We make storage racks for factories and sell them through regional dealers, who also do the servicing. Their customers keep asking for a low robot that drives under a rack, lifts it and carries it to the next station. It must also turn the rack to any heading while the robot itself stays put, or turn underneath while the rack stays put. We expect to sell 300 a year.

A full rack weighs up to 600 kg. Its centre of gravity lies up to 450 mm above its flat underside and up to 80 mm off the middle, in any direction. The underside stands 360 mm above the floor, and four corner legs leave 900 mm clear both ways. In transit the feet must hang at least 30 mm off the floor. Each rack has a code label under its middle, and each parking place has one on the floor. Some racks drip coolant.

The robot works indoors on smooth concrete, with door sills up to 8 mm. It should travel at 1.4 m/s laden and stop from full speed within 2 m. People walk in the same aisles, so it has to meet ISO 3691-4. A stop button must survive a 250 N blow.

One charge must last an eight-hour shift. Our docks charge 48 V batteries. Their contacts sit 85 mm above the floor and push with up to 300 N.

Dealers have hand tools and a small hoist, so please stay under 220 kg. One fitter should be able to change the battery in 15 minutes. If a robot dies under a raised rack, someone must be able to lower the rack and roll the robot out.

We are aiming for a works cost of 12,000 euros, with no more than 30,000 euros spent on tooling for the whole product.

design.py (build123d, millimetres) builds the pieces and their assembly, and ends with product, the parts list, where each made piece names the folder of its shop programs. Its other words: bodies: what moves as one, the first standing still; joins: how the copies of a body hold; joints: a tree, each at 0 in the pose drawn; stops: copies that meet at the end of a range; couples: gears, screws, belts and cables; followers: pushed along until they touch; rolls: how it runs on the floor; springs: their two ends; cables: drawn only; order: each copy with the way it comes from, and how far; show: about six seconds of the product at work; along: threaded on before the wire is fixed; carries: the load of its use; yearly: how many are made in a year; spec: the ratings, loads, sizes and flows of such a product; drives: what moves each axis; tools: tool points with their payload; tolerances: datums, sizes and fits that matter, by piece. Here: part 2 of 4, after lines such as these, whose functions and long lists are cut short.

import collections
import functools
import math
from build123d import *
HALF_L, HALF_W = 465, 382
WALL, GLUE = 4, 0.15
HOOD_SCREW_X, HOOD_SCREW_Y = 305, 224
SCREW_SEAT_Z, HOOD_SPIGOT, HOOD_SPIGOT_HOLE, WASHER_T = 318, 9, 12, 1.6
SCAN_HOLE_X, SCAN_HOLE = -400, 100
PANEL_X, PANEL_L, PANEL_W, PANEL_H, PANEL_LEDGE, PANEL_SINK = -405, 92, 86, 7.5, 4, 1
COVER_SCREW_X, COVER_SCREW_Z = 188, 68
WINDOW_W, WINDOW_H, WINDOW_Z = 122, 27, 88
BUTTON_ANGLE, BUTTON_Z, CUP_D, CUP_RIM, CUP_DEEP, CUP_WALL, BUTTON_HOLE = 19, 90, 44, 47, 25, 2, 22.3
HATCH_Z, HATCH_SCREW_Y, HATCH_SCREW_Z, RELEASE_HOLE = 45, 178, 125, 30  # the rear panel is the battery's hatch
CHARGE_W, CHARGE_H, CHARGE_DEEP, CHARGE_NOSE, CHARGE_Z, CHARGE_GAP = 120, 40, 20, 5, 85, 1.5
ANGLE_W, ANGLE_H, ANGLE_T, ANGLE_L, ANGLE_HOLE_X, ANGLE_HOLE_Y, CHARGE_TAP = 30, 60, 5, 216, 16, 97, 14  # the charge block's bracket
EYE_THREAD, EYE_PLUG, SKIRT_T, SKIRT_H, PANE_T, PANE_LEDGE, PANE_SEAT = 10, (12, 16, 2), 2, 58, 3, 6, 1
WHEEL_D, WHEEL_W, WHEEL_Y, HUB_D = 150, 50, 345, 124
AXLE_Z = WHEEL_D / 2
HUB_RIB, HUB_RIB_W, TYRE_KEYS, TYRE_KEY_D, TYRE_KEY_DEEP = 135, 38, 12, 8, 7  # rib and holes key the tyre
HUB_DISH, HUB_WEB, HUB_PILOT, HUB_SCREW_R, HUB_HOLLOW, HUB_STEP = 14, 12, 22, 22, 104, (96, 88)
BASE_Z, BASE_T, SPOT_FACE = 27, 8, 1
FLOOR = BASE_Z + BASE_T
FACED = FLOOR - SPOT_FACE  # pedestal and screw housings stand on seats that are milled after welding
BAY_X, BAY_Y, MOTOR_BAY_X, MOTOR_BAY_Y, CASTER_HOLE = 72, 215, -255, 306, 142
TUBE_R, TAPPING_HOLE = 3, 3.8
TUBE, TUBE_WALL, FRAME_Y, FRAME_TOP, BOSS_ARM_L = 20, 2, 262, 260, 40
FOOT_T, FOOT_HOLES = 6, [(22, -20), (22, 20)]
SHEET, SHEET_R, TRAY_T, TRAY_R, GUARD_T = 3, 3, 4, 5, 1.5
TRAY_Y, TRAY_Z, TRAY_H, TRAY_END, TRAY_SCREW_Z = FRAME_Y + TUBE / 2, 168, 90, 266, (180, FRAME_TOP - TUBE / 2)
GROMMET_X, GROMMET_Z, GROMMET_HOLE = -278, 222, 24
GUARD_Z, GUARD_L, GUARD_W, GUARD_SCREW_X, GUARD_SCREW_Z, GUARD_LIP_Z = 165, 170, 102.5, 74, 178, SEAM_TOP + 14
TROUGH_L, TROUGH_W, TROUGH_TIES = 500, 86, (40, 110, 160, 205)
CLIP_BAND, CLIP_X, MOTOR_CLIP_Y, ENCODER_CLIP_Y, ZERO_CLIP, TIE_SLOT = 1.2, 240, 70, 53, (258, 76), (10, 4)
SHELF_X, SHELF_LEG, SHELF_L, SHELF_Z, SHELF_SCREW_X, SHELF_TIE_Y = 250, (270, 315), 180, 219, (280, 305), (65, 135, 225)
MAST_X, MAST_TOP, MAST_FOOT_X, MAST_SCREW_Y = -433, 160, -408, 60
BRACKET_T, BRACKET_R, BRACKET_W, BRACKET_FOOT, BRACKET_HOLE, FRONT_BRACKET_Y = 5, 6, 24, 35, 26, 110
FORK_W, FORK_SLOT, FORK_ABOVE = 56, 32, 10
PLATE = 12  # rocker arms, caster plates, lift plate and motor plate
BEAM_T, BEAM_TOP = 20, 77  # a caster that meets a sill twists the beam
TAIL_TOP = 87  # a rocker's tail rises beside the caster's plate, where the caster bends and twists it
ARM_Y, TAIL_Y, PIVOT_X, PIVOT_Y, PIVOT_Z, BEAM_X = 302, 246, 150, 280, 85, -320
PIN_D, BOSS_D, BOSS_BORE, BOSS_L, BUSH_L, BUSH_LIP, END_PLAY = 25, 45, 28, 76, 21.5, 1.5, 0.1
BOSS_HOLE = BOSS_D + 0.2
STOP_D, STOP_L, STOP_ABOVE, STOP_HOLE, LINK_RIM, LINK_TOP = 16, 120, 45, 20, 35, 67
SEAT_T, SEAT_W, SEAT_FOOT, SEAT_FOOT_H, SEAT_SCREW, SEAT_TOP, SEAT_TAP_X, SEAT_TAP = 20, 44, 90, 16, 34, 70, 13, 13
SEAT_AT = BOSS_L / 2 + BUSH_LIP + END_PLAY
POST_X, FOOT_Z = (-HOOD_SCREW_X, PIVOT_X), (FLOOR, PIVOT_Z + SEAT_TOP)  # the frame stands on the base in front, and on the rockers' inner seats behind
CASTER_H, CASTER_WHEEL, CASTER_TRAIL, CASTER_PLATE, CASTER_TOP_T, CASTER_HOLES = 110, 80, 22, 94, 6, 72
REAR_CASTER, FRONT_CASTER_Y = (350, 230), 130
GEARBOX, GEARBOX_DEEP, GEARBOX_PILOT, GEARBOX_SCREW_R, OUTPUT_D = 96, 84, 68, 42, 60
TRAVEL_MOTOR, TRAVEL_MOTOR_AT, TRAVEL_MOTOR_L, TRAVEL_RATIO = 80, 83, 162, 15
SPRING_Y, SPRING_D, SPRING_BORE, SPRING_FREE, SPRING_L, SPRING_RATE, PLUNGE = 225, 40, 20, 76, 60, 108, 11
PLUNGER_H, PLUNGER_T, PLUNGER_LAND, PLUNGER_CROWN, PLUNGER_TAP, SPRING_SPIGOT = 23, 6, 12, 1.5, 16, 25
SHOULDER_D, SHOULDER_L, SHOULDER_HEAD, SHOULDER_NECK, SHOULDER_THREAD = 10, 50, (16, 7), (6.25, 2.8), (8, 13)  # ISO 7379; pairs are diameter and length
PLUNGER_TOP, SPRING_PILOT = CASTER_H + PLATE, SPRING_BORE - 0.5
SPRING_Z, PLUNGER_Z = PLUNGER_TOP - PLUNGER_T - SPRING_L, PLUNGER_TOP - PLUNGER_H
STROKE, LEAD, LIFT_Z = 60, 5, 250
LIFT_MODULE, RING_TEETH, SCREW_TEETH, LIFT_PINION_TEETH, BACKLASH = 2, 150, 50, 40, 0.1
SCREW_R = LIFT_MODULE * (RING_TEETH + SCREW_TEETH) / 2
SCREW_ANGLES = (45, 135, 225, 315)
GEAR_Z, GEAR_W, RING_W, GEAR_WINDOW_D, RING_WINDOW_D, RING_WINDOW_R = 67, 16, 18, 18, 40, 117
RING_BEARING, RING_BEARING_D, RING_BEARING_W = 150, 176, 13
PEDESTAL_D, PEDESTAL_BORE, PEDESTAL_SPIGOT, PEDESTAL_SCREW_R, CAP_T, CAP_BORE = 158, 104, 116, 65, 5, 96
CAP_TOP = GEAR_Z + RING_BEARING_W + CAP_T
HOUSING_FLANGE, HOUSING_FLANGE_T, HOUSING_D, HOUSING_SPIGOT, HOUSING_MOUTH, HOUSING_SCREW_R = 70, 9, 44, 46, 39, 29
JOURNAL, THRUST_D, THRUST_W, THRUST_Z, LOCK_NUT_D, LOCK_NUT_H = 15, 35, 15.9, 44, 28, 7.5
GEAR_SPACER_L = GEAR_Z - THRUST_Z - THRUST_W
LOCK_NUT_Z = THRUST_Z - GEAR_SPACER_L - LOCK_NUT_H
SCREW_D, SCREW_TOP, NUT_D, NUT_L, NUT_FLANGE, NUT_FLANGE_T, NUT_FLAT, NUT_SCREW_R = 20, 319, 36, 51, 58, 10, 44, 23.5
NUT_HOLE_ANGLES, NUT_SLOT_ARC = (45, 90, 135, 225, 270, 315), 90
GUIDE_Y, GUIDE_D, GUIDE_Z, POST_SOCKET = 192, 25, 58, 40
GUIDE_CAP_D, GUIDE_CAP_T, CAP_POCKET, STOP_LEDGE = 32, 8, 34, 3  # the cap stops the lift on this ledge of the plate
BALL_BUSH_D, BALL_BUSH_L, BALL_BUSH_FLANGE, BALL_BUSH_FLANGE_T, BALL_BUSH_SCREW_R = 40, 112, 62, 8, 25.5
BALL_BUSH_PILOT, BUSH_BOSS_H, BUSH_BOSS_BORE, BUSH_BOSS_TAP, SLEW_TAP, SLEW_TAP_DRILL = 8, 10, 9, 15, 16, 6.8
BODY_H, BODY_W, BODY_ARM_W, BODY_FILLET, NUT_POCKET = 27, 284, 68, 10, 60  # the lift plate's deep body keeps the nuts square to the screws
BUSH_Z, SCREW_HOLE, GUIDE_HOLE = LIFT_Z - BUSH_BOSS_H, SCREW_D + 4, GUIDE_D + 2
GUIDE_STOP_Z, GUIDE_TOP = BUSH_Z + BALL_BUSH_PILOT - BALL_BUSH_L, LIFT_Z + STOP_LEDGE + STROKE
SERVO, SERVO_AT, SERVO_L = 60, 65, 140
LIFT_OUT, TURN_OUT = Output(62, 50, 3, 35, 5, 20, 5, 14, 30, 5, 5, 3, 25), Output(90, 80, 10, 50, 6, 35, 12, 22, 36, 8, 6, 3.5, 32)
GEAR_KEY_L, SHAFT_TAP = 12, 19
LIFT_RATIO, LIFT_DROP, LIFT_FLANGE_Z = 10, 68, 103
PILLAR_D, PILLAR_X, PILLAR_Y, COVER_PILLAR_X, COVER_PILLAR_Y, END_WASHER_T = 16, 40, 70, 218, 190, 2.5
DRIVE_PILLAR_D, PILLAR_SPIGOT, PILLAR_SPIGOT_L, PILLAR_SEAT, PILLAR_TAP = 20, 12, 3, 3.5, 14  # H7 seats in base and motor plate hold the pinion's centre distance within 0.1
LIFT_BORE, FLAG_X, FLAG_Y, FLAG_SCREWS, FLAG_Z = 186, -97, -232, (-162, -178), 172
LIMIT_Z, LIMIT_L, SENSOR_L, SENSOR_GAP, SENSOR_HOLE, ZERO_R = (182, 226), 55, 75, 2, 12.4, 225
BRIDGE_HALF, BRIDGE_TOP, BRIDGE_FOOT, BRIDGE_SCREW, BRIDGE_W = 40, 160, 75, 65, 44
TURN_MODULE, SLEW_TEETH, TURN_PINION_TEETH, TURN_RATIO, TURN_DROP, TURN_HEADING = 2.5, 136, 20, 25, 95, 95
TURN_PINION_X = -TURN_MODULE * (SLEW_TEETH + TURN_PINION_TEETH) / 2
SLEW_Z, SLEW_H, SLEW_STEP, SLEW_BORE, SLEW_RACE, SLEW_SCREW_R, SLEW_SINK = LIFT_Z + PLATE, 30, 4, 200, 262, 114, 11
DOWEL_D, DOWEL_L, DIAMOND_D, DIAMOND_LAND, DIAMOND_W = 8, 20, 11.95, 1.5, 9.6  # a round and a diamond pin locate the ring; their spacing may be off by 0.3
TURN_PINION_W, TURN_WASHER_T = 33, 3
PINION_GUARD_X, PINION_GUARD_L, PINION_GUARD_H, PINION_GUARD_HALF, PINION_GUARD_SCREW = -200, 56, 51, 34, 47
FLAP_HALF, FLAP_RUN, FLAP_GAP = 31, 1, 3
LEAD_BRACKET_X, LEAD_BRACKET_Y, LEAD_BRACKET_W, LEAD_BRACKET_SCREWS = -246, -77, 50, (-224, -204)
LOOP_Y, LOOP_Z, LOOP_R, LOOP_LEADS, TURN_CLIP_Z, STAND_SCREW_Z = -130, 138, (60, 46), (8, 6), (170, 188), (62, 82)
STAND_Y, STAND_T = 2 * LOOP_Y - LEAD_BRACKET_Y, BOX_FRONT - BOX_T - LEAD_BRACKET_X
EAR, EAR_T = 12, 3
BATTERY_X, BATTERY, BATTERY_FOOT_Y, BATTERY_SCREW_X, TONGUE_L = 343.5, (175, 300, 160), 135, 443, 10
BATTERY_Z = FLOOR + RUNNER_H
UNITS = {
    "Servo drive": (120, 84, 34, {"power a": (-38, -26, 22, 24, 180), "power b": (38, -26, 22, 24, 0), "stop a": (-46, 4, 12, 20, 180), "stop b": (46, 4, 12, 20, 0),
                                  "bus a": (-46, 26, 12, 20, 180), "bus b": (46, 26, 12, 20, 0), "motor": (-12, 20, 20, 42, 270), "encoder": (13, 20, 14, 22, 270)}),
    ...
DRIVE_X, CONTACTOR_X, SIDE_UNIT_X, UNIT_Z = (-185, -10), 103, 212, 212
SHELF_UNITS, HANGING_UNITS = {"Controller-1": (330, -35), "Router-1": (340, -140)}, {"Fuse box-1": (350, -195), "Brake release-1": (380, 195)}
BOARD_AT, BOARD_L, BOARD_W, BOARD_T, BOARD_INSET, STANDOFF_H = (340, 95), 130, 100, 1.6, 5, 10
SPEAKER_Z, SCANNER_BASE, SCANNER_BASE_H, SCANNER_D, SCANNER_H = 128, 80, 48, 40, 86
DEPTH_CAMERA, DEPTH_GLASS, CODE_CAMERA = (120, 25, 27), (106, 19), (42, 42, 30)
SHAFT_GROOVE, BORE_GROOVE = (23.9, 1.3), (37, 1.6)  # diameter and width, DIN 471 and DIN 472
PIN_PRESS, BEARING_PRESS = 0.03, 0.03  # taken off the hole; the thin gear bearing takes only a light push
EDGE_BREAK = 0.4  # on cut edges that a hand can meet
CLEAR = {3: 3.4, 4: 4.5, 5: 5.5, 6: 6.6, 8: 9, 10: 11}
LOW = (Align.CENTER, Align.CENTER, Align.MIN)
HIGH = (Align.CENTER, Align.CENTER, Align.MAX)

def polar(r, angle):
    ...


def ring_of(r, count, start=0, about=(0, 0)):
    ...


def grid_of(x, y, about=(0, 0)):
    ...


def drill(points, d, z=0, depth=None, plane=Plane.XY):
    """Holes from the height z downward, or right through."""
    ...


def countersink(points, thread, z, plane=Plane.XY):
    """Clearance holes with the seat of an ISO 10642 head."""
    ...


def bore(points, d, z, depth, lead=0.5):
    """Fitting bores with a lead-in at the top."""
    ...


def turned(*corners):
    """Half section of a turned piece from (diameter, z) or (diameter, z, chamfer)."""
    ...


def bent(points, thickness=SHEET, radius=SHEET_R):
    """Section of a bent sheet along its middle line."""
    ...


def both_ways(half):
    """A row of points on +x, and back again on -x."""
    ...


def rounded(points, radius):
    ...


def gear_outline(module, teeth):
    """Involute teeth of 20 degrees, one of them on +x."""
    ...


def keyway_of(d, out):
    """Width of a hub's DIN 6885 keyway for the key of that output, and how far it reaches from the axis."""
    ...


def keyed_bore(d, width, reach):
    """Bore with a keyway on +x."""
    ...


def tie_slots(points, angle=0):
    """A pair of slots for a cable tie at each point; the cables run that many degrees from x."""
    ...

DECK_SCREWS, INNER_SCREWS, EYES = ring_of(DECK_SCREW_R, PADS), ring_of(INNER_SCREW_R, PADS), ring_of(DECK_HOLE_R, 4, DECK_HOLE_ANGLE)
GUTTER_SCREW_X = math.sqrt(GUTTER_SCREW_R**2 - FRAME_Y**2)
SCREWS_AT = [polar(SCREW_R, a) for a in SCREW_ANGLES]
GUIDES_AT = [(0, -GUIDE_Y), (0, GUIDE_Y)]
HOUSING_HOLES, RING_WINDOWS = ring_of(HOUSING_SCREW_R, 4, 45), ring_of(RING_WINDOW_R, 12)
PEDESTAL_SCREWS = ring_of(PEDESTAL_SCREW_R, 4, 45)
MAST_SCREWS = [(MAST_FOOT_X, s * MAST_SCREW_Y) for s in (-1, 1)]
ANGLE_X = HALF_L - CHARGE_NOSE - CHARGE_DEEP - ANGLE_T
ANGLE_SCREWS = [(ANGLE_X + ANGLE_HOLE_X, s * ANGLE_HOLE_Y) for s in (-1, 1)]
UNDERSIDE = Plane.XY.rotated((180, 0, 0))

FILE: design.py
def square_tube(length):
    with BuildPart(mode=Mode.PRIVATE) as tube:
        with BuildSketch():
            RectangleRounded(TUBE, TUBE, TUBE_R)
            RectangleRounded(TUBE - 2 * TUBE_WALL, TUBE - 2 * TUBE_WALL, TUBE_R - TUBE_WALL, mode=Mode.SUBTRACT)
        extrude(amount=length)
    return tube.part


SIDE_RAIL_L, CROSS_RAIL_L = 2 * HOOD_SCREW_X + TUBE, 2 * FRAME_Y - TUBE
POST_L, POST_HOLES = [FRAME_TOP - TUBE - z - FOOT_T for z in FOOT_Z], [[(0, TRAY_SCREW_Z[0] - z - FOOT_T)] for z in FOOT_Z]
VENT = [(0, CROSS_RAIL_L / 2)]
SIDE_RAIL_HOLES, GUTTER_HOLES = ([(0, x + SIDE_RAIL_L / 2) for x in row] for row in (POST_X + SHELF_SCREW_X, (-GUTTER_SCREW_X, GUTTER_SCREW_X)))


def frame_post(k):
    with BuildPart() as post:
        add(square_tube(POST_L[k]))
        drill(POST_HOLES[k], TAPPING_HOLE, TUBE / 2, 5, Plane.XZ)
    return post.part


def make_post():
    return frame_post(0)


def make_rear_post():
    return frame_post(1)


def make_side_rail():
    with BuildPart() as rail:
        add(square_tube(SIDE_RAIL_L))
        drill(SIDE_RAIL_HOLES, TAPPING_HOLE, TUBE / 2, 5, Plane.XZ)
        drill(GUTTER_HOLES, TAPPING_HOLE, plane=Plane.YZ)
    return rail.part


def make_cross_rail():
    with BuildPart() as rail:
        add(square_tube(CROSS_RAIL_L))
        drill(VENT, TAPPING_HOLE, TUBE / 2, 5, Plane.XZ)
    return rail.part


def make_boss_arm():
    with BuildPart() as arm:
        add(square_tube(BOSS_ARM_L))
    return arm.part


def make_foot():
    half = [(32, 30), (10, 30), (0, 15), (-16, 15)]
    with BuildPart() as foot:  # narrow in front, where the beam's spring stands
        extrude(rounded([*half, *[(x, -y) for x, y in half[::-1]]], 5), FOOT_T)
        drill(FOOT_HOLES, CLEAR[6])
    return foot.part


REAR_FOOT_REACH = FRAME_Y - PIVOT_Y + SEAT_AT + SEAT_T
REAR_FOOT_HOLES = [(s * SEAT_TAP_X, SEAT_T / 2 - REAR_FOOT_REACH) for s in (-1, 1)]


def make_rear_foot():
    with BuildPart() as foot:  # reaches from the top of the seat over the rocker's tail
        extrude(rounded(both_ways([(SEAT_W / 2, -REAR_FOOT_REACH), (SEAT_W / 2, 16)]), 5), FOOT_T)
        drill(REAR_FOOT_HOLES, CLEAR[6])
    return foot.part


HOOD_BOSS_TAP = 14


def make_hood_boss():
    h = SCREW_SEAT_Z - WALL - FRAME_TOP
    with BuildPart() as boss:  # the screw is tightened on the spigot, which spares the plastic; the foot is bevelled for its weld
        revolve(turned((0, 0), (18, 0, 1.5), (18, h, 0.5), (HOOD_SPIGOT, h), (HOOD_SPIGOT, h + WALL, 0.4), (0, h + WALL)), Axis.Z)
        drill([(0, 0)], 6, h + WALL, HOOD_BOSS_TAP)
    return boss.part


def ears(name, at):
    """The two screws of a unit that stands there."""
    return [(at[0] + s * (UNITS[name][0] + EAR) / 2, at[1]) for s in (-1, 1)]


TRAY_UNITS = [*(("Servo drive", x) for x in DRIVE_X), ("Contactor", CONTACTOR_X), ("Converter", SIDE_UNIT_X)]
TRAY_UNIT_SCREWS = [p for name, x in TRAY_UNITS for p in ears(name, (x, UNIT_Z))]
TRAY_SCREWS = [(x, z) for x in POST_X for z in TRAY_SCREW_Z]
GUARD_SCREWS = [(s * GUARD_SCREW_X, GUARD_SCREW_Z) for s in (-1, 1)]
CLIP_SCREW = {d: d / 2 + 8 for d in (4, 6, 8, 10)}  # from a cable's axis to the screw of its P-clip
TROUGH_CLIP_Y = (MOTOR_CLIP_Y + CLIP_SCREW[10], ENCODER_CLIP_Y - CLIP_SCREW[6])
TROUGH_CLIP_SCREWS = [(s * CLIP_X, y) for s in (-1, 1) for y in TROUGH_CLIP_Y]
SHELF_CLIP_SCREWS = [(ZERO_CLIP[0], ZERO_CLIP[1] + CLIP_SCREW[4])]
SHELF_UNIT_SCREWS, HANGING_SCREWS = ([p for copy, at in units.items() for p in ears(copy.rpartition("-")[0], at)] for units in (SHELF_UNITS, HANGING_UNITS))
BOARD_HOLES = grid_of(BOARD_L / 2 - BOARD_INSET, BOARD_W / 2 - BOARD_INSET)
STANDOFFS = [(BOARD_AT[0] + x, BOARD_AT[1] + y) for x, y in BOARD_HOLES]


def make_drive_tray():
    x0, x1 = POST_X[0] - TUBE / 2, TRAY_END
    with BuildPart() as tray:
        extrude(rounded([(x0, TRAY_Z), (x1, TRAY_Z), (x1, TRAY_Z + TRAY_H), (x0, TRAY_Z + TRAY_H)], 5), TRAY_T)
        drill(TRAY_SCREWS, 5.3)
        drill(TRAY_UNIT_SCREWS + GUARD_SCREWS, 4)
        drill([(FLAG_X, z) for z in LIMIT_Z], SENSOR_HOLE)
        drill([(GROMMET_X, GROMMET_Z)], GROMMET_HOLE)
    return tray.part


WHEEL_GUARD_LINE = [(-SHEET / 2, GUARD_SCREW_Z - GUARD_Z + 8), (-SHEET / 2, -SHEET / 2), (GUARD_W, -SHEET / 2), (GUARD_W, GUARD_LIP_Z - GUARD_Z)]


def make_wheel_guard():
    inner, outer = TRAY_T + 2, TROUGH_W + TRAY_T
    with BuildPart() as guard:  # its lip backs band and hood where they meet over the wheel; the leads of that side are tied along its floor
        extrude(Plane.YZ * bent(WHEEL_GUARD_LINE), GUARD_L / 2, both=True)
        with BuildSketch():
            add(rounded([(-TROUGH_L / 2, inner), (TROUGH_L / 2, inner), (TROUGH_L / 2, outer), (-TROUGH_L / 2, outer)], 5))
        extrude(amount=-SHEET)
        extrude(tie_slots([(s * x, MOTOR_CLIP_Y) for s in (-1, 1) for x in TROUGH_TIES]), -SHEET, mode=Mode.SUBTRACT)
        drill(TROUGH_CLIP_SCREWS, 4)
        drill([(x, z - GUARD_Z) for x, z in GUARD_SCREWS], CLEAR[4], SHEET + 1, 5, Plane.XZ)
        drill([(s * x, z - GUARD_Z) for s in (-1, 1) for x, z in ears("Servo drive", (DRIVE_X[1], UNIT_Z))], 10, 3 - GUARD_W, 6, Plane.XZ)  # for the driver
    return guard.part


SHELF_LINE = both_ways([(TRAY_Y + TRAY_T / 2, FRAME_TOP), (TRAY_Y + TRAY_T / 2, SHELF_Z - TRAY_T / 2)])


def make_shelf():
    y = SHELF_LINE[0][0]
    with BuildPart() as shelf:
        extrude(Plane.YZ.offset(SHELF_X) * bent(SHELF_LINE, TRAY_T, TRAY_R), SHELF_L)
        with BuildSketch():
            front, rear = SHELF_LEG
            half = [(SHELF_X, y - 14), (front, y - 14), (front, y + 5), (rear, y + 5), (rear, y - 14), (SHELF_X + SHELF_L - 30, y - 14), (SHELF_X + SHELF_L, y - 44)]
            Polygon(*[(a, -b) for a, b in half], *half[::-1], align=None)
        extrude(amount=FRAME_TOP, mode=Mode.INTERSECT)
        extrude(tie_slots([(x, s * y) for x in (SHELF_X + 13, SHELF_X + SHELF_L - 13) for s in (-1, 1) for y in SHELF_TIE_Y], 90), SHELF_Z, mode=Mode.SUBTRACT)
        drill(SHELF_UNIT_SCREWS + HANGING_SCREWS + SHELF_CLIP_SCREWS, 4)
        drill(STANDOFFS, 3)
        drill([(x, FRAME_TOP - TUBE / 2) for x in SHELF_SCREW_X], 5.3, plane=Plane.XZ)
    return shelf.part


def make_battery_pad():
    with BuildPart() as pad:  # holds the battery down, also while it is drawn out
        with BuildSketch():
            RectangleRounded(BATTERY[0] - 10, 30, 8)
        extrude(amount=SHELF_Z - TRAY_T - BATTERY_Z - BATTERY[2])
    return pad.part


SCANNER_SCREWS = [(SCAN_HOLE_X + 10, s * 30) for s in (-1, 1)]
DEPTH_SCREWS = [(s * 47.5, WINDOW_Z) for s in (-1, 1)]
MAST_LINE = [(MAST_FOOT_X + 10, FLOOR + SHEET / 2), (MAST_X + SHEET / 2, FLOOR + SHEET / 2), (MAST_X + SHEET / 2, MAST_TOP - SHEET / 2), (SCAN_HOLE_X + SCANNER_BASE / 2, MAST_TOP - SHEET / 2)]


def make_sensor_mast():
    wide, narrow = MAST_SCREW_Y + 12, SCANNER_BASE / 2
    with BuildPart() as mast:
        extrude(Plane.XZ * bent(MAST_LINE), wide, both=True)
        with BuildSketch(Plane.YZ):
            half = [(wide, FLOOR), (wide, WINDOW_Z + 15), (narrow, WINDOW_Z + 15 + wide - narrow), (narrow, MAST_TOP)]
            Polygon(*both_ways(half), align=None)
        extrude(amount=-HALF_L, mode=Mode.INTERSECT)
        drill(MAST_SCREWS, CLEAR[6], FLOOR + SHEET, SHEET)
        drill(SCANNER_SCREWS, CLEAR[4], MAST_TOP, SHEET)
        drill(DEPTH_SCREWS, CLEAR[4], MAST_X + SHEET, SHEET, Plane.YZ)
        drill(ears("Speaker", (0, SPEAKER_Z)), 3, MAST_X + SHEET, SHEET, Plane.YZ)
    return mast.part


def bracket_line(t, top):
    return [(BRACKET_FOOT, t / 2), (t / 2, t / 2), (t / 2, top - FLOOR)]


BRACKET_ABOVE, FORK_LINE = 12, bracket_line(SHEET, BUTTON_Z + FORK_ABOVE)


def bracket_to(z):
    with BuildPart() as bracket:
        extrude(Plane.XZ * bent(bracket_line(BRACKET_T, z + BRACKET_ABOVE), BRACKET_T, BRACKET_R), BRACKET_W / 2, both=True)
        drill([(BRACKET_HOLE, 0)], CLEAR[6])
        drill([(0, z - FLOOR)], 5, plane=Plane.YZ)
    return bracket.part


def make_cover_bracket():
    return bracket_to(COVER_SCREW_Z)


def make_panel_bracket():
    return bracket_to(HATCH_SCREW_Z)


def make_button_fork():
    with BuildPart() as fork:  # backs the cup and takes a blow on the button to the base; the button's tightened nut passes through its slot
        extrude(Plane.XZ * bent(FORK_LINE, SHEET, BRACKET_R), FORK_W / 2, both=True)
        drill([(BRACKET_HOLE, 0)], CLEAR[6])
        with BuildSketch(Plane.YZ):
            with Locations((0, BUTTON_Z - FLOOR + FORK_ABOVE)):
                SlotCenterToCenter(2 * FORK_ABOVE, FORK_SLOT, rotation=90)
        extrude(amount=SHEET, mode=Mode.SUBTRACT)
    return fork.part


CHARGE_SCREWS = [(s * (CHARGE_W / 2 + 10), 0) for s in (-1, 1)]
ANGLE_FOOT_HOLES, ANGLE_BACK_HOLES = [(x - ANGLE_X, y) for x, y in ANGLE_SCREWS], [(y, CHARGE_Z - FLOOR) for y, _ in CHARGE_SCREWS]


def make_charge_bracket():
    with BuildPart() as bracket:  # takes the dock's push to the base, clear of battery and rear panel; it comes off with the block to free the battery
        with BuildSketch():
            Rectangle(ANGLE_W, ANGLE_T, align=Align.MIN)
            Rectangle(ANGLE_T, ANGLE_H, align=Align.MIN)
        extrude(amount=ANGLE_L / 2, both=True)
        drill(ANGLE_FOOT_HOLES, CLEAR[6], plane=Plane.XZ)
        countersink(ANGLE_BACK_HOLES, 5, 0, Plane.ZY)
    return bracket.part


# ================================================================ Rockers, front beam and wheels
GEARBOX_SCREWS = ring_of(GEARBOX_SCREW_R, 8, 22.5)
ARM_HOLES = [(x, y + AXLE_Z) for x, y in GEARBOX_SCREWS]


def pivot_holes(x, z):
    drill([(x, z)], BOSS_HOLE)
    drill([(x, z + STOP_ABOVE)], STOP_HOLE)


def make_rocker_arm():
    r, low, top, end = GEARBOX / 2 + 2, PIVOT_Z - LINK_RIM, PIVOT_Z + LINK_TOP, PIVOT_X + LINK_RIM
    with BuildPart() as arm:
        extrude(rounded([(-r, AXLE_Z - r), (r - 8, AXLE_Z - r), (BAY_X, low), (end, low), (end, top), (PIVOT_X - 25, top), (PIVOT_X - 70, AXLE_Z + r), (-r, AXLE_Z + r)], 12), PLATE)
        drill([(0, AXLE_Z)], GEARBOX_PILOT)
        drill(ARM_HOLES, CLEAR[6])
        pivot_holes(PIVOT_X, PIVOT_Z)
    return arm.part


def to_caster(reach, tip, top):
    """Half a swinging link, from under its boss over the caster's plate and back to the top."""
    under, heel = CASTER_H + PLATE - PIVOT_Z, reach - CASTER_PLATE / 2 - 14
    return [(LINK_RIM - 5, -LINK_RIM), (heel, under), (tip, under), (tip, under + 18), (heel, top)]


def make_rocker_tail():
    reach = REAR_CASTER[0] - PIVOT_X
    with BuildPart() as tail:
        extrude(rounded([(-LINK_RIM, -LINK_RIM), *to_caster(reach, reach + CASTER_PLATE / 2 - 8, TAIL_TOP), (LINK_RIM, LINK_TOP), (-LINK_RIM, LINK_TOP)], 6), PLATE)
        pivot_holes(0, 0)
    return tail.part


def make_front_beam():
    with BuildPart() as beam:
        extrude(rounded(both_ways(to_caster(FRONT_CASTER_Y, SPRING_Y + 15, BEAM_TOP)), 6), BEAM_T)
        pivot_holes(0, 0)
    return beam.part


SPRING_POST_BORE, SPRING_POST_MOUTH, SPRING_POST_LEDGE = SHOULDER_D + 0.1, SHOULDER_HEAD[0] + 1, PLUNGER_Z - SHOULDER_L - FLOOR


def make_spring_post():
    foot, seat, top = 0.5 - BASE_T, SPRING_Z - FLOOR, PLUNGER_Z - PLUNGE - FLOOR
    with BuildPart() as post:  # the greased shoulder screw slides in it, and its head holds the spring's preload on the ledge
        revolve(turned((SPRING_POST_MOUTH, foot, 0.5), (SPRING_SPIGOT, foot, 0.5), (SPRING_SPIGOT, 0), (SPRING_D, 0, 0.5), (SPRING_D, seat, 0.5), (SPRING_PILOT, seat), (SPRING_PILOT, top, 1),
                       (SPRING_POST_BORE, top, 0.5), (SPRING_POST_BORE, SPRING_POST_LEDGE), (SPRING_POST_MOUTH, SPRING_POST_LEDGE)), Axis.Z)
    return post.part


def make_plunger():
    seat = PLUNGER_H - PLUNGER_T
    with BuildPart() as plunger:  # crowned, so that the tilted beam still bears near its axis
        revolve(turned((0, 0), (SPRING_PILOT, 0, 1), (SPRING_PILOT, seat), (SPRING_D, seat, 0.5), (SPRING_D, PLUNGER_H - PLUNGER_CROWN), (PLUNGER_LAND, PLUNGER_H), (0, PLUNGER_H)), Axis.Z)
        drill([(0, 0)], SHOULDER_THREAD[0], PLUNGER_TAP, PLUNGER_TAP)
    return plunger.part


def make_caster_plate():
    with BuildPart() as plate:
        with BuildSketch():
            RectangleRounded(CASTER_PLATE, CASTER_PLATE, 4)
        extrude(amount=PLATE)
        drill(grid_of(CASTER_HOLES / 2, CASTER_HOLES / 2), 8)
    return plate.part


def make_pivot_boss():
    h = BOSS_L / 2
    with BuildPart() as boss:
        revolve(turned((BOSS_BORE, -h, 1), (BOSS_D, -h, 0.5), (BOSS_D, h, 0.5), (BOSS_BORE, h, 1)), Axis.Z)
    return boss.part


SEAT_TAPS = [(SEAT_T / 2, s * SEAT_TAP_X) for s in (-1, 1)]


def make_pivot_seat():
    bottom = FLOOR - PIVOT_Z
    half = [(SEAT_FOOT / 2, bottom), (SEAT_FOOT / 2, bottom + SEAT_FOOT_H), (SEAT_W / 2, bottom + SEAT_FOOT_H), (SEAT_W / 2, SEAT_TOP)]
    with BuildPart() as seat:
        with BuildSketch() as face:
            Polygon(*both_ways(half), align=None)
            fillet(face.vertices().group_by(Axis.Y)[-1], 3)
            fillet([v for v in face.vertices().group_by(Axis.Y)[1] if abs(v.X) < SEAT_W / 2 + 1], 4.5)
        extrude(amount=SEAT_T)
        bore([(0, 0)], PIN_D, SEAT_T, SEAT_T)
        bore([(0, STOP_ABOVE)], STOP_D - PIN_PRESS, SEAT_T, SEAT_T)
        drill([(s * SEAT_SCREW, SEAT_T / 2) for s in (-1, 1)], CLEAR[8], plane=Plane.XZ)
        drill(SEAT_TAPS, 6, SEAT_TOP, SEAT_TAP, Plane.ZX)
    return seat.part


PIN_GRIP = SEAT_AT + SEAT_T
CLIP_Z = -PIN_GRIP - 1.45


def make_pivot_pin():
    d, (root, width) = PIN_D - 0.04, SHAFT_GROOVE
    with BuildPart() as pin:  # groove for a DIN 471 circlip
        revolve(turned((0, CLIP_Z - 4), (d, CLIP_Z - 4, 1), (d, CLIP_Z), (root, CLIP_Z), (root, CLIP_Z + width), (d, CLIP_Z + width), (d, PIN_GRIP), (30, PIN_GRIP), (30, PIN_GRIP + 4, 0.5), (0, PIN_GRIP + 4)), Axis.Z)
    return pin.part


HUB_FACE = WHEEL_W / 2 - HUB_DISH
HUB_BACK = HUB_FACE - HUB_WEB
TYRE_SEAT = [(HUB_D, -HUB_RIB_W / 2 - 1), (HUB_RIB, -HUB_RIB_W / 2), (HUB_RIB, HUB_RIB_W / 2), (HUB_D, HUB_RIB_W / 2 + 1)]
TYRE_KEY_PLANES = [Plane.YZ.rotated((0, 0, 360 * k / TYRE_KEYS)) for k in range(TYRE_KEYS)]


def tyre_keys(mode):
    """Drilled holes in the hub's rib; the tyre fills them, and these pegs carry the torque."""
    with BuildPart(mode=Mode.PRIVATE) as peg:
        revolve(turned((0, -TYRE_KEY_DEEP - 0.3 * TYRE_KEY_D), (TYRE_KEY_D, -TYRE_KEY_DEEP), (TYRE_KEY_D, 1), (0, 1)), Axis.Z)
    with Locations(*[plane.offset(HUB_RIB / 2) for plane in TYRE_KEY_PLANES]):
        add(peg.part, mode=mode)


def make_wheel_hub():
    h = WHEEL_W / 2
    with BuildPart() as hub:
        revolve(turned((HUB_PILOT, HUB_BACK, 0.5), (OUTPUT_D + 10, HUB_BACK), (HUB_HOLLOW, -h + 9), (HUB_HOLLOW, -h, 0.5), (HUB_D, -h, 0.5), *TYRE_SEAT, (HUB_D, h, 0.5),
                       (HUB_D - 12, h, 0.5), (HUB_D - 12, h - 4), (HUB_STEP[0], h - 4, EDGE_BREAK), (HUB_STEP[0], h - 7), (HUB_STEP[1], h - 7), (OUTPUT_D + 2, HUB_FACE), (HUB_PILOT, HUB_FACE, 0.5)), Axis.Z)
        drill(ring_of(HUB_SCREW_R, 6), CLEAR[8])
        tyre_keys(Mode.SUBTRACT)
    return hub.part


def make_tyre():
    h = WHEEL_W / 2 - 1
    with BuildPart() as tyre:
        revolve(turned((HUB_D, -h), (WHEEL_D - 1, -h), (WHEEL_D, 0), (WHEEL_D - 1, h), (HUB_D, h), *TYRE_SEAT[::-1]), Axis.Z)
        fillet([e for e in tyre.edges().filter_by(GeomType.CIRCLE) if abs(2 * e.radius - WHEEL_D + 1) < 0.01], 4)
        tyre_keys(Mode.ADD)
    return tyre.part


# ================================================================ Lift and turntable
def make_pedestal():
    h = GEAR_Z - FACED
    top = h + RING_BEARING_W - 0.1
    with BuildPart() as pedestal:
        revolve(turned((PEDESTAL_BORE, -3, 0.5), (PEDESTAL_SPIGOT - 0.05, -3, 0.5), (PEDESTAL_SPIGOT - 0.05, 0), (PEDESTAL_D, 0, 0.5), (PEDESTAL_D, h, 0.5), (RING_BEARING, h), (RING_BEARING, top, 1), (PEDESTAL_BORE, top, 0.5)), Axis.Z)
        drill(PEDESTAL_SCREWS, CLEAR[6])
        drill(BRIDGE_SCREWS, CLEAR[6])
    return pedestal.part


BRIDGE_SCREWS = [(s * BRIDGE_SCREW, 0) for s in (-1, 1)]
UP_CAMERA_SCREWS = [(s * (CODE_CAMERA[0] + EAR) / 2, 0) for s in (-1, 1)]
DOWN_CAMERA_SCREWS = [(y, x) for x, y in UP_CAMERA_SCREWS]


def make_bearing_cap():
    with BuildPart() as cap:
        with BuildSketch():
            Circle(PEDESTAL_D / 2)
            Circle(CAP_BORE / 2, mode=Mode.SUBTRACT)
        extrude(amount=CAP_T)
        drill(PEDESTAL_SCREWS, CLEAR[6])
        drill(BRIDGE_SCREWS, 5)
    return cap.part


BRIDGE_LINE = both_ways([(BRIDGE_FOOT, SHEET / 2), (BRIDGE_HALF, SHEET / 2), (BRIDGE_HALF, BRIDGE_TOP - CAP_TOP - SHEET / 2)])


def make_camera_bridge():
    with BuildPart() as bridge:
        extrude(Plane.XZ * bent(BRIDGE_LINE), BRIDGE_W / 2 + 12, both=True)
        drill(BRIDGE_SCREWS, CLEAR[5])
        drill(UP_CAMERA_SCREWS + DOWN_CAMERA_SCREWS, 3)
    return bridge.part


def make_ring_gear():
    seat, d = 1 + RING_BEARING_W, RING_BEARING_D - BEARING_PRESS
    with BuildPart() as gear:
        extrude(gear_outline(LIFT_MODULE, RING_TEETH), RING_W)
        revolve(turned((0, 0), (d + 2, 0), (d, 1), (d, seat), (RING_BEARING_D - 7, seat), (RING_BEARING_D - 7, RING_W), (0, RING_W)), Axis.Z, mode=Mode.SUBTRACT)
        drill(RING_WINDOWS, RING_WINDOW_D)
    return gear.part


def make_screw_gear():
    with BuildPart() as gear:
        extrude(gear_outline(LIFT_MODULE, SCREW_TEETH), GEAR_W)
        bore([(0, 0)], JOURNAL, GEAR_W, GEAR_W)
        extrude(keyed_bore(JOURNAL, *keyway_of(JOURNAL, LIFT_OUT)), GEAR_W, mode=Mode.SUBTRACT)
        drill(HOUSING_HOLES, GEAR_WINDOW_D)  # the housing's screws go in through these
    return gear.part


def pinion_length(out):
    """A little longer than the shaft, so that the end washer clamps it."""
    return out.length + 2

def pinion(module, teeth, width, out):
    """The hub's end, which bears on the reducer's shaft shoulder, lies at z = 0."""
    hub = pinion_length(out) - width
    with BuildPart() as gear:
        revolve(turned((0, 0), (out.d + 16, 0, 0.5), (out.d + 16, hub), (0, hub)), Axis.Z)
        extrude(Plane.XY.offset(hub) * gear_outline(module, teeth), width)
        extrude(keyed_bore(out.d, *keyway_of(out.d, out)), hub + width, mode=Mode.SUBTRACT)
        Cone(out.d / 2 + 0.5, out.d / 2, 0.5, align=LOW, mode=Mode.SUBTRACT)
    return gear.part


def make_lift_pinion():
    return pinion(LIFT_MODULE, LIFT_PINION_TEETH, RING_W, LIFT_OUT)


def make_turn_pinion():
    return pinion(TURN_MODULE, TURN_PINION_TEETH, TURN_PINION_W, TURN_OUT)


def make_end_washer():
    with BuildPart() as washer:
        Cylinder(12, END_WASHER_T, align=LOW)
        drill([(0, 0)], CLEAR[5])
    return washer.part


HOUSING_GROOVE_Z = THRUST_Z - FACED + THRUST_W


def make_screw_housing():
    seat, spigot, (root, width) = THRUST_Z - FACED, HOUSING_SPIGOT - 0.04, BORE_GROOVE
    groove, top = HOUSING_GROOVE_Z, HOUSING_GROOVE_Z + 5
    with BuildPart() as housing:  # groove for a DIN 472 circlip; the lock nut's socket spanner enters the mouth
        revolve(turned((HOUSING_MOUTH, -3, 0.5), (spigot, -3, 0.5), (spigot, 0), (HOUSING_FLANGE, 0, 0.5), (HOUSING_FLANGE, HOUSING_FLANGE_T, 0.5), (HOUSING_D, HOUSING_FLANGE_T), (HOUSING_D, top, 0.5),
                       (THRUST_D, top, 0.5), (THRUST_D, groove + width), (root, groove + width), (root, groove), (THRUST_D, groove), (THRUST_D, seat), (30, seat), (30, seat - 5), (HOUSING_MOUTH, seat - 5)), Axis.Z)
        drill(HOUSING_HOLES, CLEAR[6])
    return housing.part


def make_gear_spacer():
    with BuildPart() as spacer:  # one each side of the thrust bearing
        revolve(turned((JOURNAL + 0.2, 0, 0.3), (22, 0, 0.3), (22, GEAR_SPACER_L, 0.3), (JOURNAL + 0.2, GEAR_SPACER_L, 0.3)), Axis.Z)
    return spacer.part


GUIDE_L, GUIDE_JOURNAL, GUIDE_FOOT_TAP, GUIDE_TOP_TAP = GUIDE_TOP - GUIDE_Z, GUIDE_D - 0.01, 22, 21


def make_guide_post():
    with BuildPart() as post:  # h6 all along, for socket and ball bush
        revolve(turned((0, 0), (GUIDE_JOURNAL, 0, 1), (GUIDE_JOURNAL, GUIDE_L, 1), (0, GUIDE_L)), Axis.Z)
        drill([(0, 0)], 10, GUIDE_FOOT_TAP, GUIDE_FOOT_TAP)
        drill([(0, 0)], 8, GUIDE_L, GUIDE_TOP_TAP)
    return post.part


def make_guide_cap():
    with BuildPart() as cap:
        Cylinder(GUIDE_CAP_D / 2, GUIDE_CAP_T, align=LOW)
        countersink([(0, 0)], 8, GUIDE_CAP_T)
    return cap.part


PILLAR_H = LIFT_FLANGE_Z - PLATE - FLOOR


def make_pillar():
    with BuildPart() as pillar:
        revolve(turned((CLEAR[6], 0), (PILLAR_D, 0, 0.5), (PILLAR_D, PILLAR_H, 0.5), (CLEAR[6], PILLAR_H)), Axis.Z)
    return pillar.part


def make_drive_pillar():
    spigot, low, high = PILLAR_SPIGOT - 0.02, -PILLAR_SPIGOT_L, PILLAR_H + PILLAR_SPIGOT_L
    with BuildPart() as pillar:  # a spigot at each end locates it in the base, and the motor plate on it
        revolve(turned((0, low), (spigot, low, 0.4), (spigot, 0), (DRIVE_PILLAR_D, 0, 0.5), (DRIVE_PILLAR_D, PILLAR_H, 0.5), (spigot, PILLAR_H), (spigot, high, 0.4), (0, high)), Axis.Z)
        for z in (low + PILLAR_TAP, high):
            drill([(0, 0)], 6, z, PILLAR_TAP)
    return pillar.part


LIFT_SCREWS = ring_of(LIFT_OUT.screw_r, 4, 45)


def make_motor_plate():
    with BuildPart() as plate:
        with BuildSketch():
            RectangleRounded(2 * PILLAR_X + 20, 2 * PILLAR_Y + 20, 10)
        extrude(amount=PLATE)
        bore([(0, 0)], LIFT_OUT.pilot, PLATE, PLATE)
        drill(LIFT_SCREWS, CLEAR[5])
        drill(grid_of(PILLAR_X, PILLAR_Y), CLEAR[6])
        with Locations(UNDERSIDE):
            bore(grid_of(PILLAR_X, PILLAR_Y), PILLAR_SPIGOT, 0, PILLAR_SEAT)
    return plate.part


NUT_SLOTS = [(at, a + s * 90) for at, a in zip(SCREWS_AT, SCREW_ANGLES) for s in (-1, 1)]
NUT_SCREWS = [ring_of(NUT_SCREW_R, 1, angle, at)[0] for at, angle in NUT_SLOTS]
BALL_BUSH_SCREWS = [p for at in GUIDES_AT for p in ring_of(BALL_BUSH_SCREW_R, 4, 45, at)]
TURN_SCREWS = ring_of(TURN_OUT.screw_r, 4, TURN_HEADING - 45, (TURN_PINION_X, 0))
SLEW_SCREWS, SLEW_DOWELS = ring_of(SLEW_SCREW_R, 8, 22.5), ring_of(SLEW_SCREW_R, 2, 90)
PINION_GUARD_SCREWS = [(PINION_GUARD_X, s * PINION_GUARD_SCREW) for s in (-1, 1)]
FLAG_HOLES, LEAD_BRACKET_HOLES = [(FLAG_X, y) for y in FLAG_SCREWS], [(x, LEAD_BRACKET_Y) for x in LEAD_BRACKET_SCREWS]


def nut_slots():
    with BuildSketch(mode=Mode.PRIVATE) as slots:
        for at, angle in NUT_SLOTS:
            SlotArc(Edge.make_circle(NUT_SCREW_R, Plane(at), angle - NUT_SLOT_ARC / 2, angle + NUT_SLOT_ARC / 2), CLEAR[6])
    return slots.sketch


def lift_body(bosses):
    """Plan of the body under the lift plate: a square with an arm to each ball nut, and a shallower boss to each ball bush."""
    with BuildSketch(mode=Mode.PRIVATE) as body:
        Rectangle(BODY_W, BODY_W)
        for angle in SCREW_ANGLES[:2]:
            SlotCenterToCenter(2 * SCREW_R, BODY_ARM_W, rotation=angle)
        if bosses:
            SlotCenterToCenter(2 * GUIDE_Y, BALL_BUSH_FLANGE, rotation=90)
        fillet([v for v in body.vertices() if abs(max(abs(v.X), abs(v.Y)) - BODY_W / 2) < 0.01], BODY_FILLET)
    return body.sketch


def make_lift_plate():
    flank = [(SCREWS_AT[0][0] + 22, SCREWS_AT[0][1] + 32), (32, GUIDE_Y + 32)]
    half = [(ZERO_R + 18, 36), *both_ways(flank), (TURN_PINION_X - 57, 65)]
    # Levelling: the plate rests on both post sockets, each ball nut is turned up its screw until it meets the plate, and is screwed fast there through the slots.
    with BuildPart() as plate:
        extrude(rounded([*half, *[(x, -y) for x, y in half[::-1]]], 25), PLATE)
        extrude(lift_body(bosses=True), -BUSH_BOSS_H)
        extrude(lift_body(bosses=False), -BODY_H)
        drill([(0, 0)], LIFT_BORE)
        drill(SCREWS_AT, SCREW_HOLE)
        extrude(nut_slots(), PLATE, mode=Mode.SUBTRACT)
        drill(GUIDES_AT, GUIDE_HOLE)
        drill(GUIDES_AT, CAP_POCKET, PLATE, PLATE - STOP_LEDGE)
        with Locations(UNDERSIDE):
            bore(SCREWS_AT, NUT_POCKET, BODY_H, BODY_H, 1)
            bore(GUIDES_AT, BALL_BUSH_D, BUSH_BOSS_H, BUSH_BOSS_BORE)  # H7, at the spacing of the post sockets within 0.02
            bore([(TURN_PINION_X, 0)], TURN_OUT.pilot, 0, PLATE)
        countersink(TURN_SCREWS, TURN_OUT.thread, PLATE)
        drill(BALL_BUSH_SCREWS, 5, BUSH_BOSS_H, BUSH_BOSS_TAP, UNDERSIDE)
        drill(FLAG_HOLES + LEAD_BRACKET_HOLES, 5)
        drill(SLEW_SCREWS, SLEW_TAP_DRILL)
        drill(SLEW_SCREWS, 8, PLATE, SLEW_TAP)
        drill(SLEW_DOWELS, DOWEL_D - PIN_PRESS)
        drill(PINION_GUARD_SCREWS, 4)
        drill([(ZERO_R, 0)], SENSOR_HOLE)
    return plate.part


def loop_clips(k):
    """The motor's and the encoder's clip at the moving (0) or the fixed (1) end of the loops: y, z, and the way along y to its screw."""
    side = (1, -1)[k]
    return [(LOOP_Y + side * r, TURN_CLIP_Z[k], side * way) for r, way in zip(LOOP_R, (1, -1))]


BRACKET_CLIP_SCREWS, STAND_CLIP_SCREWS = ([(y + way * CLIP_SCREW[d] - middle, z) for (y, z, way), d in zip(loop_clips(k), LOOP_LEADS)] for k, middle in enumerate((LEAD_BRACKET_Y, STAND_Y)))
LEAD_BRACKET_LINE = [(LEAD_BRACKET_SCREWS[1] + 10, LIFT_Z - SHEET / 2), (LEAD_BRACKET_X + SHEET / 2, LIFT_Z - SHEET / 2), (LEAD_BRACKET_X + SHEET / 2, TURN_CLIP_Z[0] - 10)]


def make_lead_bracket():
    with BuildPart() as bracket:  # the turning motor's leads are clipped to it, so that they flex only in their loops
        extrude(Plane.XZ * bent(LEAD_BRACKET_LINE), LEAD_BRACKET_W / 2, both=True)
        drill([(x, 0) for x in LEAD_BRACKET_SCREWS], CLEAR[5], LIFT_Z, SHEET)
        drill(BRACKET_CLIP_SCREWS, 4, LEAD_BRACKET_X + SHEET, SHEET, Plane.YZ)
    return bracket.part


def make_lead_stand():
    with BuildPart() as stand:  # screwed to the front wall; holds the fixed ends of the loops
        extrude(rounded(both_ways([(LEAD_BRACKET_W / 2, STAND_SCREW_Z[0] - 10), (LEAD_BRACKET_W / 2, TURN_CLIP_Z[1] + 10)]), 5), STAND_T)
        drill([(0, z) for z in STAND_SCREW_Z], CLEAR[5])
        drill(STAND_CLIP_SCREWS, 4)
    return stand.part


FLAG_LINE = [(FLAG_SCREWS[0] + 10, SHEET / 2), (FLAG_Y + SHEET / 2, SHEET / 2), (FLAG_Y + SHEET / 2, FLAG_Z - SLEW_Z)]
PINION_GUARD_LINE = both_ways([(PINION_GUARD_SCREW + 8, GUARD_T / 2), (PINION_GUARD_HALF, GUARD_T / 2), (PINION_GUARD_HALF, PINION_GUARD_H)])


def make_limit_flag():
    with BuildPart() as flag:
        extrude(Plane.YZ * bent(FLAG_LINE), 10, both=True)
        drill([(0, y) for y in FLAG_SCREWS], CLEAR[5])
    return flag.part


def make_pinion_guard(flap=True):
    front = -PINION_GUARD_L / 2 - FLAP_RUN - 1.5 * GUARD_T
    with BuildPart() as guard:
        extrude(Plane.YZ * bent(PINION_GUARD_LINE, GUARD_T, GUARD_T), PINION_GUARD_L / 2, both=True)
        if flap:
            extrude(Plane.XZ * bent([(0, PINION_GUARD_H), (front, PINION_GUARD_H), (front, FLAP_GAP)], GUARD_T, GUARD_T), FLAP_HALF, both=True)
        drill([(0, y) for x, y in PINION_GUARD_SCREWS], CLEAR[4])
    return guard.part


def make_interface_board():
    with BuildPart() as board:
        with BuildSketch():
            RectangleRounded(BOARD_L, BOARD_W, 3)
        extrude(amount=BOARD_T)
        drill(BOARD_HOLES, 3.2)
    return board.part


# ================================================================ Bought parts
def hex_socket(across, z, depth):
    with BuildSketch(Plane.XY.offset(z), mode=Mode.PRIVATE) as hexagon:
        RegularPolygon(across / 2, 6, major_radius=False)
    extrude(hexagon.sketch, -depth, mode=Mode.SUBTRACT)


@functools.cache
def make_screw(name):
    standard, size = name.split()
    d, length = map(float, size.lstrip("M").split("x"))
    shank = [(0, -length), (d, -length, 0.1 * d)]
    with BuildPart() as screw:
        if standard == "ISO4762":
            head, key = {3: (5.5, 2.5), 4: (7, 3), 5: (8.5, 4), 6: (10, 5), 8: (13, 6)}[d]
            revolve(turned(*shank, (d, 0), (head, 0), (head, d, 0.1 * d), (0, d)), Axis.Z)
            hex_socket(key, d, 0.55 * d)
        elif standard == "ISO10642":
            revolve(turned(*shank, (d, -0.62 * d), (2.24 * d, 0), (0, 0)), Axis.Z)
            hex_socket({4: 2.5, 5: 3, 6: 4, 8: 5, 10: 6}[d], 0, 0.42 * d)
        elif standard == "ISO7380":
            head = {5: 9.5, 6: 10.5}[d]
            revolve(turned(*shank, (d, 0), (head, 0), (head, 0.12 * d), (0.85 * head, 0.33 * d), (0.5 * head, 0.55 * d), (0, 0.55 * d)), Axis.Z)
            hex_socket(d - 2, 0.55 * d, 0.35 * d)
        else:
            revolve(turned((0, -length), (1, -length), (d, 0.8 * d - length), (d, 0), (9.1, 0), (9.1, 3.9, 1.4), (0, 3.9)), Axis.Z)
            with Locations((0, 0, 3.9)):
                Box(5, 1, 4, mode=Mode.SUBTRACT)
                Box(1, 5, 4, mode=Mode.SUBTRACT)
    return screw.part


def make_shoulder_screw():
    (head, head_h), (neck, neck_l), (d, length) = SHOULDER_HEAD, SHOULDER_NECK, SHOULDER_THREAD
    top = SHOULDER_L + head_h
    with BuildPart() as screw:  # the shoulder seats at z = 0
        revolve(turned((0, -length), (d, -length, 0.1 * d), (d, -neck_l), (neck, -neck_l), (neck, 0), (SHOULDER_D, 0, 0.3), (SHOULDER_D, SHOULDER_L), (head, SHOULDER_L), (head, top, 0.6), (0, top)), Axis.Z)
        hex_socket(5, top, 4.2)
    return screw.part


def make_dowel(d, length):
    with BuildPart() as dowel:
        revolve(turned((0, 0), (d, 0, 0.1 * d), (d, length, 0.1 * d), (0, length)), Axis.Z)
    return dowel.part


def make_diamond_pin():
    shank, lead = DOWEL_L / 2, 0.1 * DOWEL_D
    with BuildPart() as pin:  # pressed in up to its head, with its lands square to the line to the round dowel
        revolve(turned((0, shank), (DIAMOND_D, shank), (DIAMOND_D, DOWEL_L, lead), (0, DOWEL_L)), Axis.Z)
        with BuildSketch():
            half = [(0, -DIAMOND_W / 2), (DIAMOND_D / 2, -DIAMOND_LAND / 2), (DIAMOND_D / 2, DIAMOND_LAND / 2)]
            Polygon(*half, *[(-x, -y) for x, y in half], align=None)
        extrude(amount=DOWEL_L, mode=Mode.INTERSECT)
        revolve(turned((0, 0), (DOWEL_D, 0, lead), (DOWEL_D, shank), (0, shank)), Axis.Z)
    return pin.part


def make_ring(inner, outer, width):
    with BuildPart() as ring:
        revolve(turned((inner, 0, 0.3), (outer, 0, 0.3), (outer, width, 0.3), (inner, width, 0.3)), Axis.Z)
    return ring.part


def make_washer(inner, outer, thickness):
    with BuildPart() as washer:
        Cylinder(outer / 2, thickness, align=LOW)
        drill([(0, 0)], inner)
    return washer.part


def make_eye_plug():
    length, head, height = EYE_PLUG
    with BuildPart() as screw:  # its head seats on the deck, below the face of the pads
        revolve(turned((0, -length), (EYE_THREAD, -length, 1), (EYE_THREAD, 0), (head, 0), (head, height, 0.5), (0, height)), Axis.Z)
        hex_socket(5, height, 5)
    return screw.part


def make_circlip(inner, outer, thickness):
    with BuildPart() as clip:
        with BuildSketch():
            Circle(outer / 2)
            Circle(inner / 2, mode=Mode.SUBTRACT)
            Rectangle(outer, 4, align=(Align.MIN, Align.CENTER), mode=Mode.SUBTRACT)
        extrude(amount=thickness)
    return clip.part


def make_pivot_bush():
    with BuildPart() as bush:
        revolve(turned((PIN_D, BUSH_LIP - BUSH_L), (BOSS_BORE, BUSH_LIP - BUSH_L, 0.5), (BOSS_BORE, 0), (35, 0), (35, BUSH_LIP), (PIN_D, BUSH_LIP, 0.5)), Axis.Z)
    return bush.part


def make_grommet():
    lip = GROMMET_HOLE + 5
    with BuildPart() as grommet:
        revolve(turned((GROMMET_HOLE - 5, 2, 0.5), (lip, 2, 1), (lip, 0), (GROMMET_HOLE, 0), (GROMMET_HOLE, -TRAY_T), (GROMMET_HOLE + 2, -TRAY_T), (GROMMET_HOLE + 2, -TRAY_T - 2, 1), (GROMMET_HOLE - 5, -TRAY_T - 2, 0.5)), Axis.Z)
    return grommet.part


def make_p_clip(d):
    """The cable runs along y; the screw lies on +x."""
    with BuildPart() as clip:
        with BuildSketch(Plane.XZ):
            Rectangle(CLIP_SCREW[d] + 5, 2 * CLIP_BAND, align=(Align.MIN, Align.MIN))
            with Locations((0, d / 2 + CLIP_BAND)):
                Circle(d / 2 + CLIP_BAND)
                Circle(d / 2, mode=Mode.SUBTRACT)
        extrude(amount=5, both=True)
        drill([(CLIP_SCREW[d], 0)], 4.4)
    return clip.part


def key_shape(length, shaft, out, z=0):
    """Outline of a key that lies on +x of a shaft, on the floor of its seat."""
    with BuildSketch(Plane.YZ.offset(shaft / 2 - out.seat), mode=Mode.PRIVATE) as shape:
        with Locations((0, z)):
            SlotOverall(length, out.key, rotation=90)
    return shape.sketch


def make_key(length, shaft, out):
    with BuildPart() as key:
        extrude(key_shape(length, shaft, out), out.key)
    return key.part


def make_hex_nut(thread, across, height):
    with BuildPart() as nut:
        with BuildSketch():
            RegularPolygon(across / 2, 6, major_radius=False)
        extrude(amount=height)
        drill([(0, 0)], thread)
    return nut.part


def make_slotted_nut(thread, outer, height, slots):
    with BuildPart() as nut:
        Cylinder(outer / 2, height, align=LOW)
        with PolarLocations(outer / 2, slots):
            Box(4, 4, height, align=LOW, mode=Mode.SUBTRACT)
        drill([(0, 0)], thread)
    return nut.part


def make_standoff():
    with BuildPart() as standoff:
        add(make_hex_nut(3, 5.5, STANDOFF_H))
        Cylinder(2.5, 2, align=LOW)
        Cylinder(1.5, 6, align=HIGH)
    return standoff.part


def make_ball_screw():
    shoulder, journal = GEAR_Z + GEAR_W, JOURNAL - 0.01
    with BuildPart() as screw:  # the ball track is drawn at its major diameter
        revolve(turned((0, LOCK_NUT_Z - 1.5), (JOURNAL, LOCK_NUT_Z - 1.5, 0.5), (JOURNAL, THRUST_Z + THRUST_W), (journal, THRUST_Z + THRUST_W), (journal, shoulder), (SCREW_D, shoulder), (SCREW_D, SCREW_TOP, 1), (0, SCREW_TOP)), Axis.Z)
        extrude(key_shape(GEAR_KEY_L, JOURNAL, LIFT_OUT, GEAR_Z + GEAR_W / 2), LIFT_OUT.key, mode=Mode.SUBTRACT)
    return screw.part


def flanged_sleeve(inner, outer, length, flange, thickness):
    """The flange's end face seats at z = 0; the body hangs below it."""
    return turned((inner, -length), (outer, -length, 0.5), (outer, -thickness), (flange, -thickness), (flange, 0), (inner, 0))


NUT_HOLES = [polar(NUT_SCREW_R, a) for a in NUT_HOLE_ANGLES]


def make_ball_nut():
    with BuildPart() as nut:  # DIN 69051 flange, ordered with its holes tapped
        revolve(flanged_sleeve(SCREW_D + 0.4, NUT_D, NUT_L, NUT_FLANGE, NUT_FLANGE_T), Axis.Z)
        Box(NUT_FLAT, NUT_FLANGE + 2, 3 * NUT_L, mode=Mode.INTERSECT)
        drill(NUT_HOLES, 6, 0, NUT_FLANGE_T)
    return nut.part


def make_ball_bush():
    inner, outer = GUIDE_D + 0.02, BALL_BUSH_D - 0.01
    with BuildPart() as bush:
        revolve(flanged_sleeve(inner, outer, BALL_BUSH_L - BALL_BUSH_PILOT, BALL_BUSH_FLANGE, BALL_BUSH_FLANGE_T), Axis.Z)
        revolve(turned((inner, 0), (outer, 0), (outer, BALL_BUSH_PILOT, 0.5), (inner, BALL_BUSH_PILOT)), Axis.Z)
        drill(ring_of(BALL_BUSH_SCREW_R, 4, 45), CLEAR[5], 0, BALL_BUSH_FLANGE_T)
    return bush.part


def make_slewing_inner():
    with BuildPart() as ring:
        add(make_ring(SLEW_BORE, SLEW_RACE - 0.4, SLEW_H))
        with Locations(*[(x, y, SLEW_H) for x, y in SLEW_SCREWS]):
            CounterBoreHole(CLEAR[8] / 2, 7.5, SLEW_SINK)
        drill(SLEW_DOWELS[:1], DOWEL_D + 0.04, 14, 14)
        head = DOWEL_L / 2 + 0.3  # the hole's floor keeps the diamond pin in
        drill(SLEW_DOWELS[1:], DIAMOND_D + 0.09, head, head)
    return ring.part


def make_slewing_outer():
    with BuildPart() as ring:
        extrude(gear_outline(TURN_MODULE, SLEW_TEETH), SLEW_H)
        bore([(0, 0)], SLEW_RACE, SLEW_H, SLEW_H)
        drill(DECK_SCREWS, 6, SLEW_H, 16)
    return ring.part


LAMP = (64, 40, 12)
# The face that a plug stands on, then its sizes as in UNITS
DEPTH_PLUG = Location((-DEPTH_CAMERA[0] / 2, 0, DEPTH_CAMERA[2] / 2), (0, -90, 0)), 0, 0, 10, 18
SCANNER_PLUGS = {what: (Plane.YZ.offset(SCANNER_BASE / 2).location, y, 20, 14, 24) for what, y in (("data", 10), ("safety", 28))}
CAMERA_PLUG = Plane.YZ.offset(CODE_CAMERA[0] / 2).location, 12, 20, 10, 20
DISPLAY_PLUG = Location((0, 0, PANEL_H - 12.5 - GLUE), (180, 0, 0)), 20, 0, 10, 16
LAMP_PLUG = Location((0, 0, -LAMP[2]), (180, 0, 0)), 0, 10, 8, 14
CHARGE_PLUG = Location((0, CHARGE_H / 2 + 5, 0), (-90, 0, 0)), 60, CHARGE_DEEP / 2, 16, 22


def lead_end(face, x, y, d, height, heading=None):
    """Where the lead leaves a plug, along z."""
    foot = face * Pos(x, y)
    return foot * Pos(0, 0, height) if heading is None else foot * Location((0, 0, height - d / 2), heading) * Rot(0, 90, 0) * Pos(0, 0, d)


def plug(face, x, y, d, height, heading=None):
    """A keyed socket with its mated plug."""
    with Locations(face * Pos(x, y)):
        Cylinder(d / 2, 0.3 * height, align=LOW)
        Cylinder(d / 2 - 0.8, height, align=LOW)
    if heading is not None:
        with Locations(lead_end(face, x, y, d, height, heading)):
            Cylinder(0.35 * d, d, align=HIGH)


def motor_plugs(side, length, heading=0, heights=(40, 22)):
    return {what: (Pos(0, 0, side / 2), length - back, 0, d, height, heading) for what, back, d, height in zip(("motor", "encoder"), (55, 16), (20, 14), heights)}


TRAVEL_PLUGS, LIFT_PLUGS, TURN_PLUGS = motor_plugs(TRAVEL_MOTOR, TRAVEL_MOTOR_L), motor_plugs(SERVO, SERVO_L), motor_plugs(SERVO, SERVO_L, 270, (36, 32))


def make_servo_motor(side, length, plugs):
    """Along +x from its flange: stator, spring-applied brake, encoder cap."""
    with BuildPart() as motor:
        for start, end, size, corner in ((0, 10, side, 4), (10, length - 70, side - 1, 0.17 * side), (length - 70, length - 30, side, 0.14 * side), (length - 30, length, side - 4, 0.2 * side)):
            with BuildSketch(Plane.YZ.offset(start)) as section:
                Rectangle(size, size)
                chamfer(section.vertices(), corner)
            extrude(amount=end - start)
        for face, x, y, d, *more in plugs.values():
            with Locations(face * Pos(x, y)):
                Box(d + 4, d + 4, 4, align=HIGH)
            plug(face, x, y, d, *more)
    return motor.part


def motor_adapter(side, start, end, z):
    with BuildSketch(Plane.YZ.offset(start), mode=Mode.PRIVATE) as neck:
        with Locations((0, z)):
            Circle(side / 2 - 3)
    extrude(neck.sketch, end - start)
    with Locations((end, 0, z)):
        Box(12, side, side, align=(Align.MAX, Align.CENTER, Align.CENTER))


OUTPUT_FACE = WHEEL_Y + HUB_BACK - ARM_Y


def make_travel_reducer():
    with BuildPart() as case:
        with BuildSketch():
            RectangleRounded(GEARBOX, GEARBOX, 12)
        extrude(amount=-GEARBOX_DEEP)
        Cylinder(GEARBOX_PILOT / 2 - 0.02, PLATE - 2, align=LOW)
        motor_adapter(TRAVEL_MOTOR, GEARBOX / 2, TRAVEL_MOTOR_AT, -GEARBOX_DEEP / 2)
        drill([(0, 0)], OUTPUT_D + 0.2, PLATE, 50)
        drill(GEARBOX_SCREWS, 6, 0, 18)
    return case.part


def make_travel_output():
    pilot = HUB_PILOT - 0.03
    with BuildPart() as flange:
        revolve(turned((0, PLATE - 49.9), (OUTPUT_D, PLATE - 49.9), (OUTPUT_D, OUTPUT_FACE, 0.5), (pilot, OUTPUT_FACE), (pilot, OUTPUT_FACE + HUB_WEB + 1, 1), (0, OUTPUT_FACE + HUB_WEB + 1)), Axis.Z)
        drill(ring_of(HUB_SCREW_R, 6), 8, OUTPUT_FACE, 18)
    return flange.part
